Subject: Desktop robot arm for our school kits

Hello,

We supply robotics lessons to secondary schools and need a six-servo desktop robot arm with a claw. Students program it and drive it from a game pad, and they should be able to see how every joint works. We expect to sell 2,000 a year.

It should lift 100 g at full reach, again and again through a two-hour lesson. We need at least 330 mm from the shoulder axis to the fingertips. It must also pick blocks off the desk from straight above, 160 mm out from the base axis. The blocks are up to 45 mm wide and must be held flat on their faces. Our exercises turn the base through 240° and the shoulder through 160°.

Please use the servo we already stock: 20 kg·cm stall torque, 7.4 V, 2.5 A at stall, 270° travel, 60 g, with a 40 × 20 × 40 mm case. It comes with mounting ears, or with threaded end faces and a rear pivot opposite the output. Its 20 mm disc horn has four M3 threads on a 14 mm circle. The classrooms have 7.4 V, 16 A (118 W) supplies with XT60 connectors. One switch must stop all the joints.

The arm stands indoors on smooth desks that can't be drilled or clamped. Its footprint should stay within 300 × 200 mm and its mass under 1.5 kg without the supply. Teachers must be able to change any servo with hand tools.

A sheet-metal shop will make it. It has no moulds or hardened press tools and won't have any made for this job.

Regards,
Kit purchasing

**Design reasoning**

## What full stretch asks of a 20 kg·cm servo

The stocked servo stalls at 1.96 N·m. I take half, 1.0 N·m, as its steady rating. The worst case is the arm level and straight with 100 g in the claw.

Estimated masses are 75 g for the upper arm, 130 g for the forearm, 90 g for the wrist and 115 g for the hand. Their centres lie about 52, 148, 231 and 300 mm from the shoulder. That gives 0.77 N·m. The payload adds 0.1 × 9.81 × 0.365 = 0.36 N·m, so the shoulder needs 1.13 N·m: 58% of stall, but above the steady rating. Every gram beyond the shoulder matters.

## Choices at the brief's limits

| Question | Taken | Rejected, and why |
|---|---|---|
| Shoulder drive | one servo, direct | 2:1 gearing leaves 270/2 = 135° of the 160° wanted; a seventh servo makes 7 × 2.5 = 17.5 A, over the 16 A supply |
| Elbow drive | servo at the elbow | a servo in the base with a rod saves 0.06 × 9.81 × 0.115 = 0.07 N·m, which still leaves 1.06 N·m before the rod's own weight |
| Base support | 70 × 90 × 10 mm ball bearing | on the servo's shaft, with bearings some 10 mm apart, 1.13 N·m becomes 113 N; across the 80 mm ball circle it is a 14 N couple |
| Claw | geared cranks with parallel links | jaws fixed to the same cranks would each tilt some 17° on a 45 mm block |
| Frame | 2 mm aluminium | 1.5 mm steel adds 0.40 kg in the five flat base plates alone, making 1.66 kg even without the ballast plate |
| Hold-down | a wide, weighted base and six suction cups | cups alone: see below |

On the cups alone, the arm at full stretch tips about the front pair, 27 mm ahead of the axis, with 0.99 N·m. A base and turntable of 0.76 kg, on a plate just wide enough for the cups, would need its centre 133 mm behind that pair to balance this, but most of it stands on the axis. Suction would have to hold the base down; if it leaked away, the arm would topple among the students. So the base plate's octagon is 198 mm wide, with 8 mm rubber feet in its six free corners and two more at the tail, which put the tipping edges at least 95 mm off the axis. The wider plate, the feet and a steel ballast plate under the tower add 0.17 kg: (0.76 + 0.51 + 0.17) × 9.81 × 0.095 = 1.34 N·m outweighs the 1.13 N·m of the arm at rest without suction. The feet are 3 mm shorter than the free cups, so the base is pressed down until it stands on them. The software must hold moves at full stretch to 1 rad/s and 1 rad/s², which add (1.13/9.81) × 0.112 × 1² + 0.032 × 1 = 0.045 N·m.

## Link lengths

The two forearm servos lie tail to tail with 26 mm between them for leads: 30 + 26 + 30 = 86 mm. The roll servo puts its horn 70 mm beyond the wrist axis, and the closed claw adds 109.5 mm.

Picking from above sets the upper arm. With the base on its rubber feet, the shoulder is 112 mm above the desk and the downward hand is 179.5 mm long, so the wrist must stand 67.5 mm above the shoulder. Brackets bolted back to back would make a 77 mm upper arm, which gets √(163² − 67.5²) = 148 mm out: too short. Four 28 mm standoffs between them make 105 mm and reach √(191² − 67.5²) = 179 mm. Total reach is 370 mm.

## A base servo that carries torque only

The servo hangs by its ears under a plate. Its horn sits in a drive disc whose pilot enters the bearing. The horn has no centre screw and stands 0.4 mm off the shaft's end, so the bearing alone sets the height. Drive disc and turning disc clamp the inner ring; two ring plates clamp the outer. The bearing has 0.75 mm of room to each ring screw, so the spline centres it before the screws are tightened.

## Forks held on both sides

If the hand is blocked sideways, the base servo's 1.96 N·m loads the fork as a couple. Over about 42 mm between output and rear pivot, that is 47 N. Each pitch joint therefore has a forked bracket with one leg on the horn and the other on an idler disc with a flanged bearing. The bearing floats 0.3 mm each way to take up the scatter of the bends. Each horn screw takes 1.96/(4 × 0.007) = 70 N at stall.

| Axis | Needs | Servo gives |
|---|---|---|
| Base | no holding torque; moves 0.032 kg·m² | 1.0 N·m, so 31 rad/s² |
| Shoulder | 1.13 N·m | 1.0 steady, 1.96 stall |
| Elbow | 0.64 N·m | same |
| Wrist pitch | 0.33 N·m | same |
| Wrist roll | about 0.01 N·m | same |
| Claw | 0.39 N·m at 0.5 A | same |

## Grip

Each finger hangs on a 29 mm crank and two guide links. The controller must stop closing at 0.5 A, or 0.39 N·m, which gives 0.39/(2 × 0.029) = 6.7 N with the fingers closed and 11.5 N on a 45 mm block. The pads open to 55 mm. The pivots of fingers and links are brass sleeves 0.5 mm longer than their stacks, so tight screws don't pinch the links.

## Pieces

| Pieces | Material | Process and what it asks |
|---|---|---|
| Base, servo, ring and forearm plates, turning disc | aluminium 5052-H32, 2 mm | laser; flat outlines |
| Foot, shoulder, elbow and wrist brackets, guide plate | 5052-H32, 2 mm | laser and brake, 2 mm inside radius; the wrist's front wall is drilled after its six bends |
| Claw plate, guide links, cranks, fingers | 5052-H32, 2, 2.5 and 5 mm | laser, then reamed fits; crank teeth milled |
| Ballast plate | mild steel S235, 2 mm | laser, then painted |
| Drive disc, idler discs, link spacers | aluminium 6061-T6 | turned |
| Claw flange | aluminium 6061-T6 | milled |
| Posts, crank bush, pivot sleeves | brass C360 | turned |
| Finger pads | NBR rubber, 2 mm | cut on a knife plotter |
| Controller board | FR4 | two-layer circuit board |

Laser and brake need no press tools at 2,000 a year; the wrist bracket's deep U is bent over a mandrel. Servos, bearings, cups, rubber feet, standoffs, connectors, game-pad receiver and fasteners are bought.

## Leads through a turning arm

Four servo leads run behind the forearm, between the upper arm's standoffs and out behind the shoulder. Ties on the turntable, upper arm, forearm and wrist give every joint that the leads cross its own slack. The base's slack is a free loop beside the tower, in spiral wrap. The 12 mm holes in the brackets at the standoffs' ends let a servo plug pass once the grommet is out.

## Assembly and service

Build the base with its servo, then lower the turntable onto the spline and clamp the rings. Add the shoulder servo, upper arm, forearm, wrist and claw in turn, then the controller and leads. The joints come apart with screws; cable ties are cut and renewed. For the base servo, four ring screws release the turntable and the lower ring. The four standoffs are then unscrewed, and the servo lifts off with its plate, since there is no room to drop it out below.

## Check against the brief

- **100 g at full reach:** missed for steady holding; short lifts only, to be tested over a lesson. The steady limit there is (1.0 − 0.77)/(9.81 × 0.365) = 0.064 kg. A spring from turntable to upper arm must add 0.3 N·m towards upright when the arm is level, leaving the servo 0.83 N·m. Its rate, its anchors and a path that clears fork and leads over the shoulder's 180° have to be worked out.
- **Reach:** met, 370 mm against at least 330 mm.
- **Picking from above:** met, 179 mm where 160 mm is wanted.
- **Travel:** met; base 270° for the exercises' 240°, shoulder 180° for their 160°, with the links beyond it stretched out.
- **45 mm blocks, flat grip:** met, 55 mm opening; each finger can float 0.5 mm along its pivots.
- **Footprint:** met, 291 × 198 mm over base plate and cups, within 300 × 200 mm; the loop of leads stays within that width. The supply lead lies beside it.
- **Mass:** 1.35 kg by estimate as drawn, under the 1.5 kg limit, but open until the shoulder spring is designed: with its anchors and all else not yet in the model, it must add less than 0.15 kg.
- **Supply:** met, by an XT60 socket; six stalled servos take 15 A and the controller at most its fuse's 0.5 A, together 15.5 A of 16 A, or 115 W of 118 W.
- **One stop switch:** missed in part: the drives stop, but the servos have no brakes, so the arm sinks. The claw then presses with 1.13/0.365 = 3.1 N at full stretch and (0.305 × 0.16 + 0.13 × 0.117 + 0.075 × 0.037) × 9.81/0.16 = 4.1 N when picking from above, and the upper arm with 1.13/0.054 = 21 N on a finger at the tower's rim; would the buyer accept that?
- **Smooth desks:** suction to be tested.
- **Programming and game pad:** receiver and controller board fitted, but the board's processor module, supply terminal, fuses and the MOSFETs behind the stop switch aren't in the model yet and must be added before release; the software is to be tested.
- **Visible joints, hand tools:** met; the brackets and claw are open to view, and every servo comes out with 1.5 and 2 mm hex keys, PH0 and PH1 cross-head screwdrivers, small spanners and pliers.
- **No moulds or hardened press tools:** met; a knife plotter cuts the pads without a steel-rule die, and four bought M3 × 28 mm aluminium standoffs join the upper arm's brackets.

Other weak spots: pitch travel has no hard stops, so the software must limit it before the brackets meet. The idlers are turned to their holes by hand. The ring screws pull on plate that overhangs the bearing, so they get only 0.2 N·m and threadlocker.

## A shoulder that tires

The model below doesn't yet have the shoulder spring, and that holds up release.

design.py (build123d, millimetres) builds the pieces and their assembly, and ends with product, the parts list, where each made piece names the folder of its shop programs. Its other words: bodies: what moves as one, the first standing still; joins: how the copies of a body hold; joints: a tree, each at 0 in the pose drawn; loops: pins that close a linkage; couples: gears, screws, belts and cables; cables: drawn only; order: each copy with the way it comes from, and how far; show: about six seconds of the product at work; stands: false if it is held, hung or bolted down; mounted: what a wall, door or bench holds; yearly: how many are made in a year; spec: the ratings, loads, sizes and flows of such a product; drives: what moves each axis; tools: tool points with their payload. Part 1 of 2:

FILE: design.py
"""Six-servo desktop robot arm: base, shoulder, elbow, wrist pitch, wrist roll and a geared parallel claw."""
from math import acos, atan2, cos, degrees, pi, radians, sin, tan

from build123d import *


UPPER_SLOPE, FORE_SLOPE, HAND_SLOPE, CLAW_ANGLE = 121, 38.5, -41, 56
BASE_TRAVEL, SHOULDER_TRAVEL, ELBOW_TRAVEL, WRIST_TRAVEL, ROLL_TRAVEL, CLAW_TRAVEL = 135, 90, 130, 110, 135, 80

# Sheet and screws
SHEET, BEND_R = 2, 2
CLEAR = {2: 2.2, 2.5: 2.7, 3: 3.3, 4: 4.4}
PITCH = {2: 0.4, 2.5: 0.45, 3: 0.5, 4: 0.7}
BUTTON_HEAD = {2.5: (4.7, 1.4, 1.5), 3: (5.7, 1.65, 2)}  # across, high, key
PAN_HEAD = {2: (4, 1.6), 3: (5.6, 2.4)}
NUT = {2.5: (5, 2), 3: (5.5, 2.4), 4: (7, 3.2)}  # across flats, high
LOCK_COLLAR = {2.5: 0.75, 3: 1.6}
WASHER, CHAMFER, M3_SLIDE = 0.5, 0.3, 3.1

# Standard servo, about the middle of its output shaft; the case runs out along +x
SERVO_L, SERVO_W, SERVO_H, SERVO_NOSE = 40, 20, 40, 10
SERVO_TOP, SERVO_TAIL, SERVO_MID = SERVO_H / 2, SERVO_L - SERVO_NOSE, SERVO_L / 2 - SERVO_NOSE
CASE_R, CASE_EDGE, BAND_H, EARED_BAND_Z = 1.5, 0.6, 16, -2
BOSS_D, BOSS_H = 12, 1
SERVO_PLAY = 0.6  # in laser-cut windows, across
CASE_HOLES = [(x, y) for x in (12.5, 27.5) for y in (-7.5, 7.5)]
CASE_THREAD = 6
EAR_SPAN, EAR_W, EAR_T, EAR_TOP, EAR_HOLE = 55, 18, 2.5, 9, 4.3
EAR_HOLES = [(SERVO_MID + x, y) for x in (-24, 24) for y in (-5, 5)]  # standard servo ears, 48 x 10
STEP_X, STEP_H = 22, 2.5  # the gear cover is lower over the motor
LEAD_D, LEAD_Z = 1.5, -15  # three-core flat lead, 4.5 wide
COVER_SCREWS, COVER_BORE, COVER_SINK, COVER_HEAD = [(SERVO_MID + x, y) for x in (-17, 17) for y in (-7, 7)], 3.6, 1.4, (3.2, 1.2)
PORT_X, PORT_Z, PORT = 4.5, -14.5, (8, 2, 4)  # the servo's side socket, which stays empty
SPLINE_TEETH, SPLINE_D, SPLINE_ROOT, SPLINE_TOP = 25, 5.9, 5.4, 24  # standard 25T servo spline
SHAFT_D, SHAFT_FOOT, SHAFT_THREAD = 6, 12, 8
HORN_D, HORN_T, HORN_TOP, HORN_HUB, HORN_R = 20, 2.5, 25, 9, 7  # standard disc horn, four M3 on a 14 mm circle
HORN_HOLES = [(HORN_R, 0), (-HORN_R, 0), (0, HORN_R), (0, -HORN_R)]
CENTRE_HOLE, SPARE_HOLE = 6.5, 2
F684_BORE, F684_D, F684_W, F684_FLANGE, F684_LIP, F684_RACE = 4, 9, 4, 10.3, 1, 5.4  # flanged idler bearing
IDLER_FLOAT = 0.3  # each way on the servo's spigot: pushed home it gives the fork that much clearance, then it follows the fork's leg
SPIGOT_END = HORN_TOP - IDLER_FLOAT
F684_Z = SPIGOT_END - IDLER_FLOAT - F684_W
IDLER_T, IDLER_BORE = HORN_TOP - F684_Z - F684_LIP, F684_D - 0.01  # N7 seat

# Base
BASE_TOP, BASE_FLATS = 13, 198
BASE_TAIL = [(-87, 53), (-133, 64), (-165, 64), (-192, 37)]
CUP_D, CUP_STUD = 40, 8.5
CUP_SPOTS = [(x, side * y) for x, y in ((27, 63), (-27, 63), (-172, 45)) for side in (-1, 1)]
BUFFER_D, BUFFER_H, BUFFER_STUD = 8, 8, 6  # rubber feet, 3 shorter than the free cups, which are pressed down to them
BUFFER_SPOTS = [(x, side * y) for x, y in ((95, 39.3), (39.3, 95), (-39.3, 95), (-172, 17)) for side in (-1, 1)]
BALLAST_W = 76
LEAD_CLIP, SUPPLY_CLIP = (-130, -50), (-142, 50)  # P-clips in two of the plate's spare holes
CLIP_T, CLIP_W, CLIP_GAP, WRAP_D, SHEATH_D = 1.2, 9.5, 6.3, 9.5, 6.4  # 3/8 inch for the wrapped leads, 1/4 inch for the supply lead
BASE_HOLES = [(63, 24.5), (6, 61), (6, 47), LEAD_CLIP, SUPPLY_CLIP, (-158, 24.5)]
BASE_SLOTS = [(67, 25), (-58, 54), (-185, 58)]  # x and length
SLOT_W, CORNER_SLOT_R, CORNER_SLOT_L = 2.5, 63.5, 22
RING_FLATS, RING_BORE, DISC_D = 107, 86, 79
POST_D, POST_H, POST_THREAD, POST_DRILL = 5.5, 34, 8, 10
SPACER_FLATS, SPACER_H, SPACER_STUD, SPACER_THREAD = 4.7, 14, 6, 8  # male-female standoff M3
BEARING_BORE, BEARING_D, BEARING_W, BEARING_RACE = 70, 90, 10, 2.7  # 6814 ball bearing
BEARING_FLOAT = 0.75  # the bearing's room to each ring screw, so that it follows the base servo wherever that sits in its window
POST_R = BEARING_D / 2 + BEARING_FLOAT + 3 / 2
CLAMP_R = 32
# The drive disc holds the base horn on the bearing's axis: a pilot in the bore, a seat round the horn
DRIVE_D, PILOT_D, PILOT_H, POCKET_D, DRIVE_WEB, DRIVE_HUB, HORN_SEAT, SEAT_DEPTH = 75, BEARING_BORE - 0.02, 3, 50, 3, 24, HORN_D + 0.04, 1.5
SPLINE_FLOAT = 0.4  # the base horn has no centre screw and stands off the shaft's end, so the bearing alone sets its height
SERVO_PLATE_Z = BASE_TOP + POST_H
LOWER_RING_Z = SERVO_PLATE_Z + SHEET + SPACER_H
BEARING_Z = LOWER_RING_Z + SHEET
UPPER_RING_Z = BEARING_Z + BEARING_W
DECK_Z = UPPER_RING_Z + SHEET

# Arm
SHOULDER_H, UPPER_ARM, FOREARM = 38, 105, 86
FOOT_L, FOOT_FLARE, FOOT_PLAY = 35, 10, 0.2  # the play over the servo is drawn shut by the case screws
CRADLE_R, WINDOW_D, TIE_HOLE = 11, 9, 3
WINDOW_X = 20
FORK_W, FORK_MID = 25, HORN_TOP + SHEET / 2
SHOULDER_KNEE, SHOULDER_WEB, SHOULDER_LEAN = 29, 44.5, 22.5
SHOULDER_TIE, SLANT_HOLE_X, SLANT_HOLE_Z, ELBOW_TIE = 22, 37.5, 7.5, 23
ARM_GAP, ARM_HOLE = 28, 8  # four standoffs between the upper arm's brackets
ARM_HOLES = [(a * ARM_HOLE, b * ARM_HOLE) for a in (-1, 1) for b in (-1, 1)]
CABLE_HOLE, GROMMET_BORE, GROMMET_D, GROMMET_LIP = 12, 9, 16, 1.5  # the plugs pass once the slit grommet is pulled out
ELBOW_WEB = UPPER_ARM - SHOULDER_WEB - ARM_GAP
TIE_W, TIE_T, TIE_HEAD, BUNDLE_D = 2.5, 0.9, (4.5, 3.5, 4), 7.5  # cable ties
STOP_TIE = SHEET + GROMMET_LIP + TIE_W / 2  # from each end of the standoffs
DECK_TIE, DECK_TIE_SPAN, FORE_LANE = (-26, -11), 11, 15  # where the leads are tied to turntable and forearm
GUIDE_L, GUIDE_REACH, GUIDE_NOTCH, GUIDE_TIE = 20, 24, (7, 13), 9
WRIST_W, WRIST_STEP, WRIST_CHEEK, WRIST_FRONT, WRIST_APRON = 21, 22, 13, 67, 12  # the cheeks stand 1 off the servo for their bends
WRIST_NOTCH_X, WRIST_NOTCH_W, WRIST_PILOT = 33, 6, 12.2
ROLL_SERVO_X = WRIST_FRONT - SHEET - SERVO_TOP
HAND_X = ROLL_SERVO_X + HORN_TOP

# Claw, from the face of the roll horn
FLANGE_T, TONGUE_T, TONGUE_END, FLANGE_RELIEF = 2.5, 3, 13, (6.5, 1.8)
TONGUE_HOLES = [(9, -5), (9, 5)]
MODULE, TEETH, BACKLASH, PRESSURE_ANGLE = 1.5, 18, 0.25, 20
GEAR_X, GEAR_Y = 28.5, MODULE * TEETH / 2
TIP_R, ROOT_R, CRANK_DISC_R = GEAR_Y + 0.9 * MODULE, GEAR_Y - 2, 12.5
DRIVE_GAPS, IDLER_GAPS = range(-210, -49, 360 // TEETH), range(60, 201, 360 // TEETH)
CRANK_L, CRANK_W, CRANK_T, CRANK_Z = 29, 8, 2.5, 3
LINK_X, LINK_Y, LINK_W, LINK_EYE = 47, 4.8, 4, 7.6
SIGHT_X, SIGHT_D = 17.5, 5
FINGER_T, FINGER_W, FINGER_TIP, FINGER_PAD, FINGER_WAIST, FINGER_BACK = 5, 8.4, 33.5, 11.5, 2, 3.6
PAD_L, PAD_T, PAD_R, PAD_SQUEEZE = 10, 2, 0.8, 1  # rubber pads; they meet 2 degrees before the cranks' travel ends
FINGER_FACE = LINK_Y + PAD_SQUEEZE - PAD_T
FINGER_HEEL = (GEAR_X - LINK_X, GEAR_Y - LINK_Y)
FINGER_Z = CRANK_Z - WASHER - FINGER_T
LOWER_LINK_Z = FINGER_Z - WASHER - SHEET
# Each pivot is a brass sleeve, pressed into finger or plate and clamped by its screw; links and cranks turn on it in reamed holes
SLEEVE_D, SLEEVE_BORE, SLEEVE_FIT = 4, 2.6, 0.03
END_PLAY = 0.5  # each sleeve is this much longer than its stack of stock plate and washers, so that a tight screw pinches no link or crank
SLEEVE_SEAT, SLEEVE_EYE, SLEEVE_SLIDE, THRUST_D = SLEEVE_D - SLEEVE_FIT, SLEEVE_D + SLEEVE_FIT, 4.1, 7
LINK_SLEEVE_L, HEEL_SLEEVE_L = CRANK_Z + SHEET - LOWER_LINK_Z + END_PLAY, CRANK_Z + CRANK_T - FINGER_Z + END_PLAY
BUSH_D, BUSH_SHOULDER, BUSH_PLAY, BUSH_FLOAT, BUSH_PILOT, LINK_SPACER_D = 5, 7, 0.04, 0.25, 1.8, 6
BOSS_SEAT = BOSS_D + 0.1  # the servo's boss and the bush's pilot set the gears' centres
BUSH_L = CRANK_Z + CRANK_T + BUSH_FLOAT
CLAW_SERVO_Z = CRANK_Z - HORN_TOP
CLAW_STANDOFF = -SHEET - CLAW_SERVO_Z - EAR_TOP
CLAW_OUTLINE = [(4, -10), (11, -10), (19, -17), (19, -25), (38, -25), (38, -15), (44, -9.5), (51.5, -9.5),
                (51.5, 9.5), (44, 9.5), (38, 20), (38, 32), (19, 32), (17, 22), (10, 10), (4, 10)]
CLAW_EARS = [(GEAR_X + y, GEAR_Y - x) for x, y in EAR_HOLES]

# Controller, about the middle of the board
BOARD_X, BOARD_L, BOARD_W, BOARD_T, BOARD_R, BOARD_LIFT = -107.5, 65, 56, 1.6, 3, 25
BOARD_HOLES = [(x, y) for x in (-29, 29) for y in (-24.5, 24.5)]  # Raspberry Pi pattern, 58 x 49
BOARD_Z = BASE_TOP + BOARD_LIFT
SOCKET_PITCH, SOCKET_Y = 7.5, -22
SOCKET_SPOTS = [((2.5 - k) * SOCKET_PITCH, SOCKET_Y) for k in range(6)]
XH_PITCH, XH_W, XH_H, XH_WALL, XH_FLOOR, XH_PIN, XH_HOLE, PLUG_H = 2.5, 5.75, 7, 0.8, 2, 0.64, 1, 8  # JST XH
PAD_SOCKET, PAD_POLES, PLUG_GRIP = (27, 11), 6, 0.04
SWITCH_SPOT, SWITCH_BODY, SWITCH_PITCH, SWITCH_HOLE = (-27, -11), (8, 13, 10), 4.7, 1.8  # miniature toggle switch
RECEIVER_X, RECEIVER_BODY, RECEIVER_CARD, RECEIVER_LIFT = -113, (34, 42, 11), (24, 38), 8
RECEIVER_POSTS, RECEIVER_THREAD = [(27, -12), (27, 12)], 7.5
INLET_SPOT, INLET_PITCH = (-27.5, 11.5), 5  # green screw terminal
JACK_BODY, JACK_CAP, JACK_PIN, JACK_PITCH, JACK_Y, CORE_D = (15.5, 8.2, 16), 8, 3.5, 7.2, 100, 2.4  # the XT60 supply socket lies on the table

# Middle planes of the bent pieces, corner to corner
PLATE_MID = SERVO_TOP + SHEET / 2
FOOT_MID = PLATE_MID + FOOT_PLAY / 2
FOOT_LINE = [(-FOOT_MID, SHOULDER_H), (-FOOT_MID, SHEET / 2), (FOOT_MID, SHEET / 2), (FOOT_MID, SHOULDER_H)]
GUIDE_LINE = [(PLATE_MID, -SERVO_W / 2), (PLATE_MID, (SERVO_W + SHEET) / 2), (SERVO_TOP + SHEET - GUIDE_REACH, (SERVO_W + SHEET) / 2)]


def both_sides(half):
    return [(x, -y) for x, y in half] + half[::-1]


SHOULDER_LINE = both_sides([(-FORK_W / 2, FORK_MID), (SHOULDER_KNEE, FORK_MID),
                            (SHOULDER_WEB - SHEET / 2, FORK_MID - (SHOULDER_WEB - SHEET / 2 - SHOULDER_KNEE) * tan(radians(SHOULDER_LEAN)))])
ELBOW_LINE = both_sides([(-FORK_W / 2, FORK_MID), (ELBOW_WEB - SHEET / 2, FORK_MID)])
WRIST_LINE = both_sides([(-WRIST_W / 2, FORK_MID), (WRIST_STEP - SHEET / 2, FORK_MID),
                         (WRIST_STEP - SHEET / 2, WRIST_CHEEK - SHEET / 2), (WRIST_FRONT - SHEET / 2, WRIST_CHEEK - SHEET / 2)])
ON_FLOOR = (Align.CENTER, Align.CENTER, Align.MIN)
HANGING = (Align.CENTER, Align.CENTER, Align.MAX)


def polar(r, angle):
    return r * cos(radians(angle)), r * sin(radians(angle))


def diagonals(r):
    return [polar(r, 45 + 90 * k) for k in range(4)]


def bent_section(line):
    with BuildSketch() as section:
        with BuildLine():
            FilletPolyline(*line, radius=BEND_R + SHEET / 2)
        trace(line_width=SHEET)
    return section.sketch


def hub_holes():
    """Four screws into a horn or idler, four spare holes, and the way to the centre screw."""
    with BuildSketch() as holes:
        Circle(CENTRE_HOLE / 2)
        with Locations(*HORN_HOLES):
            Circle(CLEAR[2.5] / 2)
        with Locations(*diagonals(HORN_R)):
            Circle(SPARE_HOLE / 2)
    return holes.sketch


def horn_holes():
    """The leg on the horn's side takes M3 screws."""
    with BuildSketch(Plane.XZ.offset(-HORN_TOP)) as holes:
        with Locations(*HORN_HOLES):
            Circle(CLEAR[3] / 2)
    return holes.sketch


def octagon(flats):
    with BuildSketch() as outline:
        RegularPolygon(flats / 2, 8, major_radius=False, rotation=22.5)
        fillet(outline.vertices(), 1.5)
        with Locations(*diagonals(POST_R)):
            Circle(CLEAR[3] / 2, mode=Mode.SUBTRACT)
    return outline.sketch


# ---------------------------------------------------------------- base

def make_base_plate():
    corner = BASE_FLATS / 2 * tan(radians(22.5))
    half = [(BASE_FLATS / 2, corner), (corner, BASE_FLATS / 2), (-corner, BASE_FLATS / 2), *BASE_TAIL]
    with BuildPart() as plate:
        with BuildSketch() as outline:
            Polygon(*both_sides(half)[::-1], align=None)
            fillet(outline.vertices(), 3)
            with Locations(*diagonals(POST_R), *both_sides(BASE_HOLES), *BUFFER_SPOTS):
                Circle(CLEAR[3] / 2, mode=Mode.SUBTRACT)
            with Locations(*CUP_SPOTS):
                Circle(CLEAR[4] / 2, mode=Mode.SUBTRACT)
            with Locations(*[(BOARD_X + x, y) for x, y in BOARD_HOLES], *[(RECEIVER_X + x, y) for x, y in RECEIVER_POSTS]):
                Circle(CLEAR[2.5] / 2, mode=Mode.SUBTRACT)
            for x, length in BASE_SLOTS:
                with Locations((x, 0)):
                    SlotOverall(length, SLOT_W, rotation=90, mode=Mode.SUBTRACT)
            with PolarLocations(CORNER_SLOT_R, 2, start_angle=-45, angular_range=180):
                SlotOverall(CORNER_SLOT_L, SLOT_W, rotation=90, mode=Mode.SUBTRACT)
        extrude(amount=SHEET)
    return plate.part


def make_ballast_plate():
    """Under the base plate, held by the post screws."""
    with BuildPart() as plate:
        with BuildSketch():
            RectangleRounded(BALLAST_W, BALLAST_W, 4)
            with Locations(*diagonals(POST_R)):
                Circle(CLEAR[3] / 2, mode=Mode.SUBTRACT)
        extrude(amount=SHEET)
    return plate.part


def make_servo_plate():
    with BuildPart() as plate:
        with BuildSketch():
            add(octagon(RING_FLATS))
            with Locations((SERVO_MID, 0)):
                RectangleRounded(SERVO_L + SERVO_PLAY, SERVO_W + SERVO_PLAY, 1, mode=Mode.SUBTRACT)
            with Locations(*EAR_HOLES):
                Circle(CLEAR[3] / 2, mode=Mode.SUBTRACT)
        extrude(amount=SHEET)
    return plate.part


def make_ring_plate():
    with BuildPart() as ring:
        with BuildSketch():
            add(octagon(RING_FLATS))
            Circle(RING_BORE / 2, mode=Mode.SUBTRACT)
        extrude(amount=SHEET)
    return ring.part


def make_turning_disc():
    with BuildPart() as disc:
        with BuildSketch():
            Circle(DISC_D / 2)
            Circle(CENTRE_HOLE / 2, mode=Mode.SUBTRACT)
            with Locations(*diagonals(HORN_R)):
                Circle(CLEAR[2.5] / 2, mode=Mode.SUBTRACT)
            with PolarLocations(CLAMP_R, 4):
                Circle(CLEAR[3] / 2, mode=Mode.SUBTRACT)
            with Locations(DECK_TIE), GridLocations(0, DECK_TIE_SPAN, 1, 2):
                Circle(TIE_HOLE / 2, mode=Mode.SUBTRACT)
        extrude(amount=SHEET)
    return disc.part


def make_drive_disc():
    """The underside of its flange is z = 0."""
    mouth, top = SPLINE_FLOAT - SEAT_DEPTH, SHEET + PILOT_H
    with BuildPart() as disc:
        Cylinder(DRIVE_D / 2, SHEET, align=ON_FLOOR)
        Cylinder(PILOT_D / 2, top, align=ON_FLOOR)
        chamfer(disc.edges().sort_by(Axis.Z)[-1], CHAMFER)
        Cylinder(DRIVE_HUB / 2, -mouth, align=HANGING)
        with Locations((0, 0, SPLINE_FLOAT)):
            Cylinder(HORN_SEAT / 2, SEAT_DEPTH, align=HANGING, mode=Mode.SUBTRACT)
        chamfer(disc.edges().group_by(Axis.Z)[0].sort_by(SortBy.RADIUS)[0], CHAMFER)
        with Locations((0, 0, SPLINE_FLOAT + DRIVE_WEB)):
            Cylinder(POCKET_D / 2, PILOT_H, align=ON_FLOOR, mode=Mode.SUBTRACT)
        Hole(CENTRE_HOLE / 2)
        with Locations(*diagonals(HORN_R)):
            Hole(CLEAR[3] / 2)
        with PolarLocations(CLAMP_R, 4):
            Hole(CLEAR[3] / 2)
    return disc.part


def make_post():
    with BuildPart() as post:
        Cylinder(POST_D / 2, POST_H, align=ON_FLOOR)
        chamfer(post.edges().filter_by(GeomType.CIRCLE), CHAMFER)
        for end in (Plane.XY, Plane.XY.offset(POST_H).reverse()):
            with Locations(end):
                Cylinder(3 / 2, POST_THREAD, align=ON_FLOOR, mode=Mode.SUBTRACT)
                Cylinder((3 - PITCH[3]) / 2, POST_DRILL, align=ON_FLOOR, mode=Mode.SUBTRACT)
    return post.part


def sleeve(d, bore, length):
    with BuildPart() as tube:
        Cylinder(d / 2, length, align=ON_FLOOR)
        chamfer(tube.edges().filter_by(GeomType.CIRCLE), CHAMFER)
        Hole(bore / 2)
    return tube.part


def make_ring_spacer():
    with BuildPart() as spacer:
        with BuildSketch():
            RegularPolygon(SPACER_FLATS / 2, 6, major_radius=False)
        extrude(amount=SPACER_H)
        Cylinder(3 / 2, SPACER_STUD, align=HANGING)
        chamfer(spacer.edges().sort_by(Axis.Z)[0], CHAMFER)
        with Locations((0, 0, SPACER_H)):
            Cylinder(3 / 2, SPACER_THREAD, align=HANGING, mode=Mode.SUBTRACT)
    return spacer.part


# ---------------------------------------------------------------- arm

def make_foot_bracket():
    leg_top = SHOULDER_H - 8
    with BuildPart() as foot:
        with BuildSketch(Plane.YZ):
            add(bent_section(FOOT_LINE))
        extrude(amount=FOOT_L / 2, both=True)
        with BuildSketch(Plane.XZ) as leg:
            half = [(FOOT_L / 2, 0), (FOOT_L / 2, BEND_R + SHEET + 0.5), (SERVO_W / 2, FOOT_FLARE), (SERVO_W / 2, leg_top)]
            Polygon(*half, *[(-x, z) for x, z in half[::-1]], align=None)
            fillet(leg.vertices().group_by(Axis.Y)[2], 5)
            with Locations((0, SHOULDER_H)):
                Circle(CRADLE_R, mode=Mode.SUBTRACT)
            fillet(leg.vertices().group_by(Axis.Y)[-1], 0.8)
            with Locations(*[(y, SHOULDER_H - x) for x, y in CASE_HOLES]):
                Circle(CLEAR[2] / 2, mode=Mode.SUBTRACT)
            with Locations((0, SHOULDER_H - WINDOW_X)):
                Circle(WINDOW_D / 2, mode=Mode.SUBTRACT)
        extrude(amount=FORK_MID, both=True, mode=Mode.INTERSECT)
        with BuildSketch():
            Circle(CENTRE_HOLE / 2)
            with Locations(*diagonals(HORN_R)):
                Circle(CLEAR[2.5] / 2)
        extrude(amount=SHEET, mode=Mode.SUBTRACT)
    return foot.part


def fork(line, web, tie):
    """A U that straddles a servo: the joint's axis is y, the web lies at +x and is screwed to the arm's standoffs."""
    with BuildPart() as bracket:
        with BuildSketch():
            add(bent_section(line))
        extrude(amount=FORK_W / 2, both=True)
        with BuildSketch(Plane.XZ):
            Circle(FORK_W / 2)
            Rectangle(web, FORK_W, align=(Align.MIN, Align.CENTER))
            add(hub_holes(), mode=Mode.SUBTRACT)
            with Locations((tie, 0)):
                Circle(TIE_HOLE / 2, mode=Mode.SUBTRACT)
        extrude(amount=FORK_MID + SHEET, both=True, mode=Mode.INTERSECT)
        extrude(horn_holes(), amount=-SHEET, mode=Mode.SUBTRACT)
        with BuildSketch(Plane.YZ.offset(web)):
            Circle(CABLE_HOLE / 2)
            with Locations(*ARM_HOLES):
                Circle(CLEAR[3] / 2)
        extrude(amount=-SHEET, mode=Mode.SUBTRACT)
    return bracket.part


def slant_planes():
    """The outer faces of the shoulder bracket's two slanted walls, midway between their holes."""
    y = FORK_MID - (SLANT_HOLE_X - SHOULDER_KNEE) * tan(radians(SHOULDER_LEAN))
    out_y, out_x = polar(1, SHOULDER_LEAN)
    return [Plane((SLANT_HOLE_X, side * y, 0), x_dir=(0, 0, 1), z_dir=(out_x, side * out_y, 0)).offset(SHEET / 2) for side in (-1, 1)]


def make_shoulder_bracket():
    with BuildPart() as bracket:
        add(fork(SHOULDER_LINE, SHOULDER_WEB, SHOULDER_TIE))
        with BuildSketch(*slant_planes()):
            with Locations((-SLANT_HOLE_Z, 0), (SLANT_HOLE_Z, 0)):
                Circle(SPARE_HOLE / 2)
        extrude(amount=-SHEET, mode=Mode.SUBTRACT)
    return bracket.part


def make_elbow_bracket():
    return fork(ELBOW_LINE, ELBOW_WEB, ELBOW_TIE)


def forearm_outline():
    with BuildSketch() as outline:
        with Locations((FOREARM / 2, 0)):
            Rectangle(FOREARM - 16, SERVO_W)
            Circle(WINDOW_D / 2, mode=Mode.SUBTRACT)
        with Locations((0, 0), (FOREARM, 0)):
            Circle(CRADLE_R, mode=Mode.SUBTRACT)
        ends = outline.vertices().group_by(Axis.X)
        fillet(ends[0] + ends[-1], 0.8)
        with Locations(*CASE_HOLES, *[(FOREARM - x, y) for x, y in CASE_HOLES]):
            Circle(CLEAR[2] / 2, mode=Mode.SUBTRACT)
    return outline.sketch


def make_forearm_plate():
    with BuildPart() as plate:
        extrude(forearm_outline(), amount=SHEET)
    return plate.part


def make_guide_plate():
    """The forearm's horn-side plate, with a forked flange that keeps the leads between the servos."""
    tip = GUIDE_LINE[-1][0]
    with BuildPart() as plate:
        with BuildSketch(Plane.XZ.offset(-SERVO_TOP)):
            add(forearm_outline())
            with Locations((FOREARM / 2, SERVO_W / 2)):
                with Locations((-(GUIDE_L + SHEET) / 2, 0), ((GUIDE_L + SHEET) / 2, 0)):
                    SlotOverall(8, SHEET, rotation=90, mode=Mode.SUBTRACT)  # bend reliefs
                Rectangle(GUIDE_L, 2 * BEND_R, mode=Mode.SUBTRACT)
        extrude(amount=-SHEET)
        with BuildSketch(Plane.YZ.offset(FOREARM / 2)):
            add(bent_section(GUIDE_LINE))
            with Locations((PLATE_MID, SERVO_W / 2 - BEND_R)):
                Rectangle(2 * SHEET, SERVO_W, align=(Align.CENTER, Align.MAX), mode=Mode.SUBTRACT)
        extrude(amount=GUIDE_L / 2, both=True)
        with BuildSketch(Plane.XY.offset(SERVO_W / 2)) as notch:
            with Locations((FOREARM / 2, tip)):
                Polygon((-GUIDE_NOTCH[0] / 2, 0), (GUIDE_NOTCH[0] / 2, 0), (1, GUIDE_NOTCH[1]), (-1, GUIDE_NOTCH[1]), align=None)
            fillet(notch.vertices().group_by(Axis.Y)[-1], 0.9)
        extrude(amount=SHEET, mode=Mode.SUBTRACT)
        fillet(plate.edges().filter_by(Axis.Z).group_by(Axis.Y)[0], 2)
        with BuildSketch(Plane.XZ.offset(-SERVO_TOP)):
            with Locations((FOREARM / 2 - GUIDE_TIE, 0), (FOREARM / 2 + GUIDE_TIE, 0)):
                Circle(TIE_HOLE / 2)
        extrude(amount=-SHEET, mode=Mode.SUBTRACT)
    return plate.part


def make_wrist_bracket():
    apron, chin = WRIST_FRONT - WRIST_APRON, -SERVO_TAIL - 0.5
    with BuildPart() as bracket:
        with BuildSketch():
            add(bent_section(WRIST_LINE))
        extrude(amount=SERVO_L, both=True)
        with BuildSketch(Plane.XZ) as side:
            Polygon((0, -WRIST_W / 2), (apron, -WRIST_W / 2), (apron, chin), (WRIST_FRONT + 1, chin), (WRIST_FRONT + 1, WRIST_W / 2), (0, WRIST_W / 2), align=None)
            step = side.vertices().group_by(Axis.X)[1].sort_by(Axis.Y)
            fillet(step[-1], 8)
            fillet(step[0], 1)
            Circle(WRIST_W / 2)
            add(hub_holes(), mode=Mode.SUBTRACT)
            with Locations((WRIST_NOTCH_X, -WRIST_W / 2)):
                RectangleRounded(WRIST_NOTCH_W, WRIST_W, 1, mode=Mode.SUBTRACT)
        extrude(amount=FORK_MID + SHEET, both=True, mode=Mode.INTERSECT)
        extrude(horn_holes(), amount=-SHEET, mode=Mode.SUBTRACT)
        with BuildSketch(Plane.YZ.offset(WRIST_FRONT)):
            Circle(WRIST_PILOT / 2)
            with Locations(*[(y, -x) for x, y in CASE_HOLES]):
                Circle(CLEAR[2] / 2)
        extrude(amount=-SHEET, mode=Mode.SUBTRACT)
    return bracket.part


def make_idler_disc():
    with BuildPart() as disc:
        add(sleeve(HORN_D, IDLER_BORE, IDLER_T))
        chamfer(disc.edges().filter_by(GeomType.CIRCLE).sort_by(SortBy.RADIUS)[:2], CHAMFER)
        with Locations(*HORN_HOLES):
            Hole(2.5 / 2)
    return disc.part


# ---------------------------------------------------------------- claw

def make_claw_flange():
    with BuildPart() as flange:
        with BuildSketch(Plane.YZ):
            Circle(HORN_D / 2)
            with Locations((0, HORN_R), (0, -HORN_R)):
                Circle(CLEAR[3] / 2, mode=Mode.SUBTRACT)
        extrude(amount=FLANGE_T)
        with BuildSketch(Plane.YZ.offset(FLANGE_T)):
            Circle(HORN_D / 2)
            Rectangle(HORN_D + 1, TONGUE_T, align=(Align.CENTER, Align.MIN), mode=Mode.INTERSECT)
        extrude(amount=TONGUE_END - FLANGE_T)
        with BuildSketch(Plane.YZ):
            Circle(FLANGE_RELIEF[0] / 2)  # room for the horn's centre screw
        extrude(amount=FLANGE_RELIEF[1], mode=Mode.SUBTRACT)
        with Locations(*TONGUE_HOLES):
            Hole(CLEAR[2.5] / 2)
    return flange.part


def make_claw_plate():
    with BuildPart() as plate:
        with BuildSketch() as outline:
            Polygon(*CLAW_OUTLINE, align=None)
            fillet(outline.vertices(), 2.5)
            with Locations((GEAR_X, GEAR_Y)):
                Circle(BOSS_SEAT / 2, mode=Mode.SUBTRACT)
            with Locations((GEAR_X, -GEAR_Y)):
                Circle(BUSH_D / 2, mode=Mode.SUBTRACT)
            with Locations((LINK_X, -LINK_Y), (LINK_X, LINK_Y)):
                Circle(SLEEVE_SEAT / 2, mode=Mode.SUBTRACT)
            with Locations(*CLAW_EARS):
                Circle(CLEAR[3] / 2, mode=Mode.SUBTRACT)
            with Locations(*TONGUE_HOLES):
                Circle(CLEAR[2.5] / 2, mode=Mode.SUBTRACT)
            with Locations((SIGHT_X, 0)):
                Circle(SIGHT_D / 2, mode=Mode.SUBTRACT)
        extrude(amount=SHEET)
    return plate.part


def tooth_gap():
    """One gap of the cranks' involute teeth, on +x, with a full-radius root."""
    base_r = GEAR_Y * cos(radians(PRESSURE_ANGLE))

    def involute(r):
        return tan(acos(base_r / r)) - acos(base_r / r)

    def flank(r):
        return polar(r, degrees(pi / 2 / TEETH + BACKLASH / 4 / GEAR_Y + involute(r) - involute(GEAR_Y)))

    foot, middle, tip = flank(base_r), flank(GEAR_Y + 0.2), flank(TIP_R + 0.1)
    root = (ROOT_R + foot[1], foot[1])
    with BuildSketch() as gap:
        with BuildLine():
            ThreePointArc(foot, middle, tip)
            Polyline(tip, (TIP_R + 1, tip[1]), (TIP_R + 1, 0))
            Line(foot, root)
            RadiusArc(root, (ROOT_R, 0), -foot[1])
            mirror(about=Plane.XZ)
        make_face()
    return gap.sketch


def crank_blank(gaps):
    with BuildSketch() as blank:
        with BuildLine():
            rim = ThreePointArc(*[polar(TIP_R, a) for a in (gaps[0], (gaps[0] + gaps[-1]) / 2, gaps[-1])])
            Polyline(rim @ 1, (0, 0), rim @ 0)
        make_face()
        Circle(CRANK_DISC_R)
        with Locations((CRANK_L / 2, 0)):
            SlotCenterToCenter(CRANK_L, CRANK_W)
        fillet([v for v in blank.vertices() if abs(abs(v.Y) - CRANK_W / 2) < 0.01 and 0 < v.X < CRANK_DISC_R], 2)
    return blank.sketch


def crank(gaps, centre_hole, screw_hole):
    with BuildPart() as lever:
        with BuildSketch():
            add(crank_blank(gaps))
            with Locations(*[Rot(0, 0, a) for a in gaps]):
                add(tooth_gap(), mode=Mode.SUBTRACT)
            Circle(centre_hole / 2, mode=Mode.SUBTRACT)
            with Locations(*HORN_HOLES[:2]):
                Circle(screw_hole / 2, mode=Mode.SUBTRACT)
            with Locations((CRANK_L, 0)):
                Circle(SLEEVE_EYE / 2, mode=Mode.SUBTRACT)
        extrude(amount=CRANK_T)
    return lever.part


def make_drive_crank():
    return crank(DRIVE_GAPS, CENTRE_HOLE, M3_SLIDE)


def make_idler_crank():
    return crank(IDLER_GAPS, BUSH_D, CLEAR[2.5])


def make_crank_bush():
    with BuildPart() as bush:
        Cylinder(BUSH_SHOULDER / 2, CRANK_Z, align=ON_FLOOR)
        Cylinder((BUSH_D - BUSH_PLAY) / 2, BUSH_L, align=ON_FLOOR)
        Cylinder((BUSH_D - BUSH_PLAY) / 2, BUSH_PILOT, align=HANGING)
        ends = bush.edges().sort_by(Axis.Z)
        chamfer([ends[0], ends[-1]], CHAMFER)
        Hole(M3_SLIDE / 2)
    return bush.part


def make_link_spacer():
    return sleeve(LINK_SPACER_D, SLEEVE_SLIDE, CRANK_Z)


def make_link_sleeve():
    return sleeve(SLEEVE_D, SLEEVE_BORE, LINK_SLEEVE_L)


def make_heel_sleeve():
    return sleeve(SLEEVE_D, SLEEVE_BORE, HEEL_SLEEVE_L)


def make_guide_link():
    with BuildPart() as link:
        with BuildSketch() as outline:
            Rectangle(CRANK_L, LINK_W, align=(Align.MIN, Align.CENTER))
            with Locations((0, 0), (CRANK_L, 0)):
                Circle(LINK_EYE / 2)
            fillet([v for v in outline.vertices() if abs(abs(v.Y) - LINK_W / 2) < 0.01], 2)
            with Locations((0, 0), (CRANK_L, 0)):
                Circle(SLEEVE_EYE / 2, mode=Mode.SUBTRACT)
        extrude(amount=SHEET)
    return link.part


def make_finger():
    """About its guide-link pivot; the pads are squeezed together when the links point straight ahead."""
    pad, step, r = FINGER_TIP - FINGER_PAD, FINGER_FACE - FINGER_WAIST, FINGER_W / 2
    lean = degrees(atan2(FINGER_HEEL[1], -FINGER_HEEL[0]))
    outer, rear, inner = (Vector(FINGER_HEEL) + polar(r, a - lean) for a in (90, 180, 270))
    outer_knee, inner_knee = ((end.X + (end.Y - y) / tan(radians(lean)), y) for end, y in ((outer, FINGER_BACK), (inner, -r)))
    with BuildPart() as finger:
        with BuildSketch():
            with BuildLine():
                FilletPolyline(inner, inner_knee, (2, -r), (6, -FINGER_WAIST), (pad - step, -FINGER_WAIST), (pad, -FINGER_FACE), (FINGER_TIP, -FINGER_FACE),
                               (FINGER_TIP, FINGER_BACK), outer_knee, outer, radius=[4, 4, 4, 2, 1.5, 0.7, 6, 15])
                ThreePointArc(outer, rear, inner)
            make_face()
            with Locations((0, 0), FINGER_HEEL):
                Circle(SLEEVE_SEAT / 2, mode=Mode.SUBTRACT)
        extrude(amount=FINGER_T)
    return finger.part


def make_finger_pad():
    with BuildPart() as pad:
        with BuildSketch():
            RectangleRounded(PAD_L, FINGER_T, PAD_R)
        extrude(amount=PAD_T)
    return pad.part


# ---------------------------------------------------------------- controller

def pin_row(spot, count, pitch):
    return [(spot[0], spot[1] + (k - (count - 1) / 2) * pitch) for k in range(count)]


def make_controller_board():
    with BuildPart() as board:
        with BuildSketch():
            RectangleRounded(BOARD_L, BOARD_W, BOARD_R)
            with Locations(*BOARD_HOLES):
                Circle(CLEAR[2.5] / 2, mode=Mode.SUBTRACT)
            with Locations(*[pin for spot in SOCKET_SPOTS for pin in pin_row(spot, 3, XH_PITCH)], *pin_row(PAD_SOCKET, PAD_POLES, XH_PITCH)):
                Circle(XH_HOLE / 2, mode=Mode.SUBTRACT)
            with Locations(*pin_row(SWITCH_SPOT, 3, SWITCH_PITCH)):
                Circle(SWITCH_HOLE / 2, mode=Mode.SUBTRACT)
        extrude(amount=BOARD_T)
    return board.part


def plug_section(poles, play=0):
    with BuildSketch() as section:
        Rectangle(XH_W - 2 * XH_WALL + play, (poles + 1) * XH_PITCH - 2 * XH_WALL + play)
        with Locations(*[((XH_W - XH_WALL) / 2, side * (poles - 1) * XH_PITCH / 2) for side in (-1, 1)]):
            Rectangle(XH_WALL + play, 0.8 + play)  # keys
    return section.sketch


def make_socket(poles):
    with BuildPart() as socket:
        Box(XH_W, (poles + 1) * XH_PITCH, XH_H, align=ON_FLOOR)
        with BuildSketch(Plane.XY.offset(XH_FLOOR)):
            add(plug_section(poles, 0.02))
        extrude(amount=XH_H, mode=Mode.SUBTRACT)
        with BuildSketch(Plane.XY.offset(-3.4)):
            with Locations(*pin_row((0, 0), poles, XH_PITCH)):
                Rectangle(XH_PIN, XH_PIN)
        extrude(amount=3.4 + XH_H - 1)
    return socket.part


def make_plug(poles):
    with BuildPart() as plug:
        extrude(plug_section(poles), amount=PLUG_H)
        with Locations((0, 0, PLUG_H)):
            Box(XH_W - 1, (poles + 1) * XH_PITCH, 0.8, align=HANGING)
        with Locations(*pin_row((0, 0), poles, XH_PITCH)):
            Box(XH_PIN - PLUG_GRIP, XH_PIN - PLUG_GRIP, XH_H - XH_FLOOR, align=ON_FLOOR, mode=Mode.SUBTRACT)
    return plug.part


def make_power_switch():
    with BuildPart() as switch:
        Box(*SWITCH_BODY, align=ON_FLOOR)
        with Locations(*pin_row((0, 0), 3, SWITCH_PITCH)):
            Box(1.3, 0.8, 3.4, align=HANGING)
        with Locations((0, 0, SWITCH_BODY[2])):
            Cylinder(2.5, 3, align=ON_FLOOR)
            Cylinder(1.2, 9, rotation=(12, 0, 0), align=ON_FLOOR)
    return switch.part


def make_pad_receiver():
    length, width, height = RECEIVER_BODY
    with BuildPart() as receiver:
        with Locations((0, 0, RECEIVER_LIFT)):
            Box(length, width, height, align=ON_FLOOR)
        fillet(receiver.edges().filter_by(Axis.X), 3.5)
        with Locations((length / 2 + RECEIVER_CARD[0] / 2 - 2, 0, RECEIVER_LIFT + 1)):
            Box(*RECEIVER_CARD, BOARD_T, align=ON_FLOOR)
        with Locations((length / 2 + 5, 0, RECEIVER_LIFT + 2)):
            Box(14, RECEIVER_CARD[1], 7, align=ON_FLOOR)
        with Locations(*RECEIVER_POSTS):
            Cylinder(2.5, RECEIVER_LIFT + 1, align=ON_FLOOR)
            Cylinder(2.5 / 2, RECEIVER_THREAD, align=ON_FLOOR, mode=Mode.SUBTRACT)
    return receiver.part


# ---------------------------------------------------------------- servo: gear cover, anodised middle case, bottom cover, output

def case_section():
    with BuildSketch() as section:
        with Locations((SERVO_MID, 0)):
            RectangleRounded(SERVO_L, SERVO_W, CASE_R)
    return section.sketch


def make_middle_case():
    with BuildPart() as case:
        extrude(case_section(), amount=BAND_H / 2, both=True)
    return case.part


def make_gear_cover(eared=False):
    joint = BAND_H / 2 + (EARED_BAND_Z if eared else 0)
    with BuildPart() as cover:
        with BuildSketch(Plane.XY.offset(joint)):
            add(case_section())
        extrude(amount=SERVO_TOP - joint)
        chamfer(cover.edges().group_by(Axis.Z)[-1], CASE_EDGE)
        with Locations((0, 0, SERVO_TOP)):
            Cylinder(BOSS_D / 2, BOSS_H, align=ON_FLOOR)
        with Locations((0, 0, SHAFT_FOOT)):
            Cylinder(SHAFT_D / 2 + 0.03, SERVO_TOP, align=ON_FLOOR, mode=Mode.SUBTRACT)
            Cylinder(SHAFT_D - 0.97, 2.05, align=ON_FLOOR, mode=Mode.SUBTRACT)
        if eared:
            with BuildSketch(Plane.XY.offset(EAR_TOP)):
                with Locations((SERVO_MID, 0)):
                    RectangleRounded(EAR_SPAN, EAR_W, CASE_R)
                with Locations(*EAR_HOLES):
                    Circle(EAR_HOLE / 2, mode=Mode.SUBTRACT)
            extrude(amount=-EAR_T)
            with Locations((STEP_X, 0, SERVO_TOP - STEP_H)):
                Box(SERVO_L, SERVO_L, SERVO_H, align=(Align.MIN, Align.CENTER, Align.MIN), mode=Mode.SUBTRACT)
        else:
            with Locations(*[(x, y, SERVO_TOP) for x, y in CASE_HOLES]):
                Cylinder(2 / 2, CASE_THREAD, align=HANGING, mode=Mode.SUBTRACT)
    return cover.part


def make_bottom_cover(eared=False):
    """The lead leaves the eared shell at the shaft end, the dual-shaft shell at the far end."""
    joint = -BAND_H / 2 + (EARED_BAND_Z if eared else 0)
    with BuildPart() as cover:
        with BuildSketch(Plane.XY.offset(-SERVO_TOP)):
            add(case_section())
        extrude(amount=SERVO_TOP + joint)
        chamfer(cover.edges().group_by(Axis.Z)[0], CASE_EDGE)
        with Locations((-SERVO_NOSE if eared else SERVO_TAIL, 0, LEAD_Z)):
            Box(1.6, 6, 3.5)  # lead grommet
        with Locations((PORT_X, SERVO_W / 2, PORT_Z)):
            Box(*PORT, align=(Align.CENTER, Align.MAX, Align.CENTER), mode=Mode.SUBTRACT)
        # The heads of the servo's own screws; in the dual-shaft shell the far pair gives way to the tapped holes
        screws = [(x, y) for x, y in COVER_SCREWS if eared or x < 0]
        with Locations(*[(x, y, -SERVO_TOP) for x, y in screws]):
            Cylinder(COVER_BORE / 2, COVER_SINK, align=ON_FLOOR, mode=Mode.SUBTRACT)
        with Locations(*[(x, y, COVER_SINK - COVER_HEAD[1] - SERVO_TOP) for x, y in screws]):
            Cylinder(COVER_HEAD[0] / 2, COVER_HEAD[1], align=ON_FLOOR)
            Box(2, 0.5, 0.7, align=ON_FLOOR, mode=Mode.SUBTRACT)
            Box(0.5, 2, 0.7, align=ON_FLOOR, mode=Mode.SUBTRACT)
        if not eared:
            with Locations((0, 0, -SERVO_TOP)):
                Cylinder(F684_RACE / 2, F684_Z - IDLER_FLOAT - SERVO_TOP, align=HANGING)
                Cylinder(F684_BORE / 2 - 0.005, SPIGOT_END - SERVO_TOP, align=HANGING)
            with Locations((0, 0, -SPIGOT_END)):
                Cylinder(2.5 / 2, SHAFT_THREAD, align=ON_FLOOR, mode=Mode.SUBTRACT)
            with Locations(*[(x, y, -SERVO_TOP) for x, y in CASE_HOLES]):
                Cylinder(2 / 2, CASE_THREAD, align=ON_FLOOR, mode=Mode.SUBTRACT)
    return cover.part


def spline_section():
    with BuildSketch() as section:
        Polygon(*[polar((SPLINE_ROOT if k % 2 else SPLINE_D) / 2, k * 180 / SPLINE_TEETH) for k in range(2 * SPLINE_TEETH)], align=None)
    return section.sketch


def make_output_shaft():
    with BuildPart() as shaft:
        with Locations((0, 0, SHAFT_FOOT)):
            Cylinder(SHAFT_D / 2, SERVO_TOP + BOSS_H - SHAFT_FOOT, align=ON_FLOOR)
            Cylinder(SHAFT_D - 1, 2, align=ON_FLOOR)
        with BuildSketch(Plane.XY.offset(SPLINE_TOP)):
            add(spline_section())
        extrude(amount=SERVO_TOP + BOSS_H - SPLINE_TOP)
        with Locations((0, 0, SPLINE_TOP)):
            Cylinder(3 / 2, SHAFT_THREAD, align=HANGING, mode=Mode.SUBTRACT)
    return shaft.part


def make_horn():
    with BuildPart() as horn:
        with Locations((0, 0, HORN_TOP)):
            Cylinder(HORN_D / 2, HORN_T, align=HANGING)
            chamfer(horn.edges().filter_by(GeomType.CIRCLE), CHAMFER)
            Cylinder(HORN_HUB / 2, HORN_TOP - SERVO_TOP - BOSS_H - 0.2, align=HANGING)
            Hole(3.2 / 2)
            with Locations(*HORN_HOLES):
                Hole(3 / 2)
        with BuildSketch(Plane.XY.offset(SPLINE_TOP)):
            add(spline_section())
        extrude(amount=SERVO_TOP - SPLINE_TOP, mode=Mode.SUBTRACT)
    return horn.part


# ---------------------------------------------------------------- standard parts

def turned(*profile):
    with BuildPart() as ring:
        with BuildSketch(Plane.XZ):
            Polygon(*profile, align=None)
        revolve(axis=Axis.Z)
    return ring.part


def make_ring(bore, outside, width):
    return turned((bore / 2, 0), (outside / 2, 0), (outside / 2, width), (bore / 2, width))


def make_main_inner_ring():
    bore, race = BEARING_BORE / 2, BEARING_BORE / 2 + BEARING_RACE
    return turned((bore, 0.5), (bore + 0.5, 0), (race, 0), (race, BEARING_W), (bore + 0.5, BEARING_W), (bore, BEARING_W - 0.5))


def make_main_outer_ring():
    """With its balls and shields."""
    race, shield = BEARING_D / 2 - BEARING_RACE, BEARING_BORE / 2 + BEARING_RACE + 0.03
    return turned((shield, 0.6), (race, 0.6), (race, 0), (BEARING_D / 2 - 0.5, 0), (BEARING_D / 2, 0.5), (BEARING_D / 2, BEARING_W - 0.5),
                  (BEARING_D / 2 - 0.5, BEARING_W), (race, BEARING_W), (race, BEARING_W - 0.6), (shield, BEARING_W - 0.6))


def make_idler_outer_ring():
    race, shield = F684_D / 2 - 0.7, F684_RACE / 2 + 0.03
    return turned((shield, 0.3), (race, 0.3), (race, 0), (F684_FLANGE / 2, 0), (F684_FLANGE / 2, F684_LIP), (F684_D / 2, F684_LIP),
                  (F684_D / 2, F684_W), (race, F684_W), (race, F684_W - 0.3), (shield, F684_W - 0.3))


def make_grommet():
    bore, groove, rim = GROMMET_BORE / 2, CABLE_HOLE / 2, GROMMET_D / 2
    return turned(*both_sides([(bore + 0.5, SHEET / 2 + GROMMET_LIP), (rim - 1, SHEET / 2 + GROMMET_LIP), (rim, SHEET / 2), (groove, SHEET / 2)]),
                  (bore, SHEET / 2), (bore, -SHEET / 2))


def make_clip(bore):
    reach = CLIP_GAP + bore / 2
    with BuildPart() as loop:
        with BuildSketch(Plane.YZ):
            with Locations((-CLIP_W / 2, 0)):
                Rectangle(CLIP_W / 2 + reach, 2 * CLIP_T, align=(Align.MIN, Align.MIN))
            with Locations((reach, CLIP_T + bore / 2)):
                Circle(bore / 2 + CLIP_T)
                Circle(bore / 2, mode=Mode.SUBTRACT)
        extrude(amount=CLIP_W / 2, both=True)
        Hole(CLEAR[3] / 2)
    return loop.part


def cable_tie(inside, head):
    """A band drawn tight round the outline inside, with its head on the +y side of the point head."""
    with BuildPart() as tie:
        with BuildSketch():
            add(inside)
            offset(amount=TIE_T)
            add(inside, mode=Mode.SUBTRACT)
        extrude(amount=TIE_W / 2, both=True)
        with Locations((head[0], head[1] + TIE_T / 2, -TIE_W / 2)):
            Box(*TIE_HEAD, align=(Align.CENTER, Align.MIN, Align.MIN))
    return tie.part


def make_web_tie(web, leads):
    """Round a web of sheet, which lies under y = 0, and the layers of leads on it."""
    high = leads * LEAD_D
    with BuildSketch() as inside:
        Polygon(*[(y, x) for x, y in both_sides([(-SHEET, web / 2), (0, web / 2), (high, web / 2 - 1)])][::-1], align=None)
    return cable_tie(inside.sketch, (0, high))


def make_forearm_tie():
    """Through the guide plate's window and the root of its fork, round the leads on its flange."""
    sill, back, root = WINDOW_D / 2 - 0.2, SERVO_W / 2 + SHEET, GUIDE_LINE[-1][0] + GUIDE_NOTCH[1] - 1.5
    top = back + 2 * LEAD_D
    with BuildSketch() as inside:
        Polygon((SERVO_TOP, sill), (SERVO_TOP + SHEET, sill), (SERVO_TOP + SHEET, back), (SERVO_TOP - 1, top), (root + 1, top), (root, back), (root, back - SHEET), align=None)
    return cable_tie(inside.sketch, (FORE_LANE, top))


def make_stop_tie():
    """Round the leads alone, too large to pass a grommet."""
    with BuildSketch() as inside:
        Circle(BUNDLE_D / 2)
    return cable_tie(inside.sketch, (0, BUNDLE_D / 2))


def make_supply_socket():
    """XT60 with its cap, keyed by two bevels; the lead leaves at z = 0."""
    wide, high, long = JACK_BODY
    with BuildPart() as socket:
        with BuildSketch() as section:
            Rectangle(wide, high)
            chamfer(section.vertices().group_by(Axis.X)[0], 2.5)
        extrude(amount=JACK_CAP + long)
        with BuildSketch(Plane.XY.offset(JACK_CAP + long)):
            add(section.sketch)
            offset(amount=-0.8)
            with GridLocations(JACK_PITCH, 0, 2, 1):
                Circle(JACK_PIN / 2, mode=Mode.SUBTRACT)
        extrude(amount=-long / 2, mode=Mode.SUBTRACT)
    return socket.part


def make_suction_cup():
    top, rim = BASE_TOP - SHEET, CUP_D / 2
    with BuildPart() as cup:
        with BuildSketch(Plane.XZ):
            with BuildLine():
                Polyline((0, 5), (0, top - 4), (4, top - 4), (4, top - 2.5), (2, top - 2.5), (2, top), (6, top), (6, 7.5))
                ThreePointArc((6, 7.5), (13.5, 4.8), (rim, 0.8))
                Polyline((rim, 0.8), (rim, 0), (rim - 2, 0))
                ThreePointArc((rim - 2, 0), (9.5, 3.7), (0, 5))
            make_face()
        revolve(axis=Axis.Z)
    return cup.part


def make_cup_stud():
    top = BASE_TOP - SHEET
    return turned((0, top - 4), (4, top - 4), (4, top - 2.5), (2, top - 2.5), (2, top + CUP_STUD), (0, top + CUP_STUD))


def make_buffer():
    """A rubber foot round the head of its stud."""
    top, rim = BASE_TOP - SHEET, BUFFER_D / 2
    return turned((0, top - BUFFER_H), (rim, top - BUFFER_H), (rim, top), (3 / 2, top), (3 / 2, top - 1), (3, top - 1), (3, top - 2), (0, top - 2))


def make_buffer_stud():
    top = BASE_TOP - SHEET
    return turned((0, top - 2), (3, top - 2), (3, top - 1), (3 / 2, top - 1), (3 / 2, top + BUFFER_STUD), (0, top + BUFFER_STUD))


def make_button_screw(d, length):
    across, high, key = BUTTON_HEAD[d]
    with BuildPart() as screw:
        with BuildSketch(Plane.XZ):
            with BuildLine():
                Polyline((across / 4, high), (0, high), (0, -length), (0.38 * d, -length), (d / 2, 0.12 * d - length), (d / 2, 0), (across / 2, 0), (across / 2, 0.2 * high))
                RadiusArc((across / 2, 0.2 * high), (across / 4, high), -across / 2)
            make_face()
        revolve(axis=Axis.Z)
        with BuildSketch(Plane.XY.offset(high)):
            RegularPolygon(key / 2, 6, major_radius=False)
        extrude(amount=-0.7 * high, mode=Mode.SUBTRACT)
    return screw.part

def make_pan_screw(d, length):
    across, high = PAN_HEAD[d]
    with BuildPart() as screw:
        Cylinder(across / 2, high, align=ON_FLOOR)
        fillet(screw.edges().sort_by(Axis.Z)[-1], 0.55 * high)
        Cylinder(d / 2, length, align=HANGING)
        with Locations((0, 0, high)):
            Box(d, d / 4, 0.6 * high, align=HANGING, mode=Mode.SUBTRACT)
            Box(d / 4, d, 0.6 * high, align=HANGING, mode=Mode.SUBTRACT)
    return screw.part


def make_hexagon(d, flats, high, collar=0):
    with BuildPart() as nut:
        with BuildSketch():
            RegularPolygon(flats / 2, 6, major_radius=False)
        extrude(amount=high)
        if collar:
            with Locations((0, 0, high)):
                Cone(0.47 * flats, 0.4 * flats, collar, align=ON_FLOOR)
        Hole(d / 2)
    return nut.part


# ---------------------------------------------------------------- frames: x along the link, y along its joint, z toward its back

def seat(origin, x_dir, z_dir):
    return Plane(origin, x_dir, z_dir).location


def spots(points, z=0):
    return [Pos(x, y, z) for x, y in points]


FLIP = Rot(180, 0, 0)
base = Rot(0, 0, -90)  # the arm faces -y
upper = base * Pos(0, 0, DECK_Z + SHOULDER_H) * Rot(0, -UPPER_SLOPE, 0)
fore = upper * Pos(UPPER_ARM, 0, 0) * Rot(0, UPPER_SLOPE - FORE_SLOPE, 0)
wrist = fore * Pos(FOREARM, 0, 0) * Rot(0, FORE_SLOPE - HAND_SLOPE, 0)
hand = wrist * Pos(HAND_X, 0, 0)
elbow_fork = upper * Pos(UPPER_ARM, 0, 0) * Rot(0, 180, 0)
span = upper * seat((SHOULDER_WEB, 0, 0), (0, 1, 0), (1, 0, 0))
board = base * Pos(BOARD_X, 0, BOARD_Z)
board_top = board * Pos(0, 0, BOARD_T)
clips = [base * Pos(*LEAD_CLIP, BASE_TOP), base * Pos(*SUPPLY_CLIP, BASE_TOP) * Rot(0, 0, 90)]
lead_eye, supply_eye = (clip * Pos(0, CLIP_GAP + bore / 2, CLIP_T + bore / 2) for clip, bore in zip(clips, (WRAP_D, SHEATH_D)))
jack = base * seat((SUPPLY_CLIP[0] - CLIP_GAP - SHEATH_D / 2, JACK_Y, JACK_BODY[1] / 2), (1, 0, 0), (0, 1, 0))
deck_tie = base * seat((*DECK_TIE, DECK_Z), (0, -1, 0), (-1, 0, 0))
wrist_tie = wrist * seat((WRIST_NOTCH_X, WRIST_CHEEK, WRIST_W / 4), (0, 0, -1), (1, 0, 0))
SIDES = (1, -1)  # the driven side of the claw, then the idler side
cranks = [hand * Pos(GEAR_X, side * GEAR_Y, 0) * Rot(0, 0, side * CLAW_ANGLE) for side in SIDES]
links = [hand * Pos(LINK_X, side * LINK_Y, 0) * Rot(0, 0, side * CLAW_ANGLE) for side in SIDES]
knuckles = [link * Pos(CRANK_L, 0, 0) * Rot(0, 0, -side * CLAW_ANGLE) for link, side in zip(links, SIDES)]
heels = [lever * Pos(CRANK_L, 0, 0) for lever in cranks]
pads = [knuckle * seat((FINGER_TIP - FINGER_PAD / 2, -side * FINGER_FACE, FINGER_Z + FINGER_T / 2), (1, 0, 0), (0, -side, 0)) for knuckle, side in zip(knuckles, SIDES)]

ACROSS = seat((0, 0, 0), (1, 0, 0), (0, 1, 0))
servos = [base * Pos(0, 0, LOWER_RING_Z - HORN_TOP),
          base * seat((0, 0, DECK_Z + SHOULDER_H), (0, 0, -1), (0, 1, 0)),
          fore * ACROSS,
          fore * seat((FOREARM, 0, 0), (-1, 0, 0), (0, 1, 0)),
          wrist * seat((ROLL_SERVO_X, 0, 0), (0, 0, -1), (1, 0, 0)),
          hand * seat((GEAR_X, GEAR_Y, CLAW_SERVO_Z), (0, -1, 0), (0, 0, 1))]
eared_servos, dual_servos = [servos[0], servos[5]], servos[1:5]
shafts = [servos[0] * Rot(0, 0, 45), upper * ACROSS, elbow_fork * ACROSS, wrist * ACROSS, servos[4], cranks[0] * Pos(0, 0, CLAW_SERVO_Z)]
horns = [shafts[0] * Pos(0, 0, SPLINE_FLOAT), *shafts[1:]]
idlers = [horn * FLIP for horn in horns[1:4]]
span_ends = [span * FLIP, span * Pos(0, 0, ARM_GAP)]
under_base = base * Pos(0, 0, BASE_TOP - SHEET)
board_posts = [(BOARD_X + x, y) for x, y in BOARD_HOLES]
receiver_posts = [(RECEIVER_X + x, y) for x, y in RECEIVER_POSTS]
clamp_spots = [polar(CLAMP_R, 90 * k) for k in range(4)]

if __name__ == "__main__":
    base_plate, servo_plate, ring_plate, disc = make_base_plate(), make_servo_plate(), make_ring_plate(), make_turning_disc()
    post, ring_spacer, idler_disc = make_post(), make_ring_spacer(), make_idler_disc()
    guide_link, finger, finger_pad, link_spacer = make_guide_link(), make_finger(), make_finger_pad(), make_link_spacer()
    link_sleeve, heel_sleeve, stop_tie = make_link_sleeve(), make_heel_sleeve(), make_stop_tie()
    middle_case, output_shaft, horn = make_middle_case(), make_output_shaft(), make_horn()
    gear_cover, rear_cover, eared_cover, bottom_cover = make_gear_cover(), make_bottom_cover(), make_gear_cover(True), make_bottom_cover(True)
    idler_inner, idler_outer = make_ring(F684_BORE, F684_RACE, F684_W), make_idler_outer_ring()
    cup, cup_stud, socket, plug, grommet = make_suction_cup(), make_cup_stud(), make_socket(3), make_plug(3), make_grommet()
    board_standoff, claw_standoff = make_hexagon(2.5, 4.7, BOARD_LIFT), make_hexagon(3, 5.5, CLAW_STANDOFF)
    arm_standoff, buffer, buffer_stud = make_hexagon(3, 5.5, ARM_GAP), make_buffer(), make_buffer_stud()
    m2x6, m3x8_pan, m3x20_pan = make_pan_screw(2, 6), make_pan_screw(3, 8), make_pan_screw(3, 20)
    m25x5, m25x6, m25x8, m25x10, m25x14, m25x16 = (make_button_screw(2.5, length) for length in (5, 6, 8, 10, 14, 16))
    m3x5, m3x6, m3x8, m3x10, m3x14, m3x20 = (make_button_screw(3, length) for length in (5, 6, 8, 10, 14, 20))
    nut3, nut4 = make_hexagon(3, *NUT[3]), make_hexagon(4, *NUT[4])
    lock25, lock3 = (make_hexagon(d, *NUT[d], LOCK_COLLAR[d]) for d in (2.5, 3))
    nylon_washer, thick_washer = make_ring(SLEEVE_SLIDE, THRUST_D, WASHER), make_ring(SLEEVE_SLIDE, THRUST_D, 2 * WASHER)
    m3_washer = make_ring(3.2, 7, WASHER)

    assembly = Compound(children=[
        under_base * base_plate,  # Base plate-1
        under_base * Pos(0, 0, -SHEET) * make_ballast_plate(),  # Ballast plate-1
        *[base * at * cup for at in spots(CUP_SPOTS)],  # Suction cup
        *[base * at * cup_stud for at in spots(CUP_SPOTS)],  # Cup stud
        *[base * at * nut4 for at in spots(CUP_SPOTS, BASE_TOP)],  # Cup nut
        *[base * at * buffer for at in spots(BUFFER_SPOTS)],  # Buffer
        *[base * at * buffer_stud for at in spots(BUFFER_SPOTS)],  # Buffer stud
        *[base * at * nut3 for at in spots(BUFFER_SPOTS, BASE_TOP)],  # Buffer nut
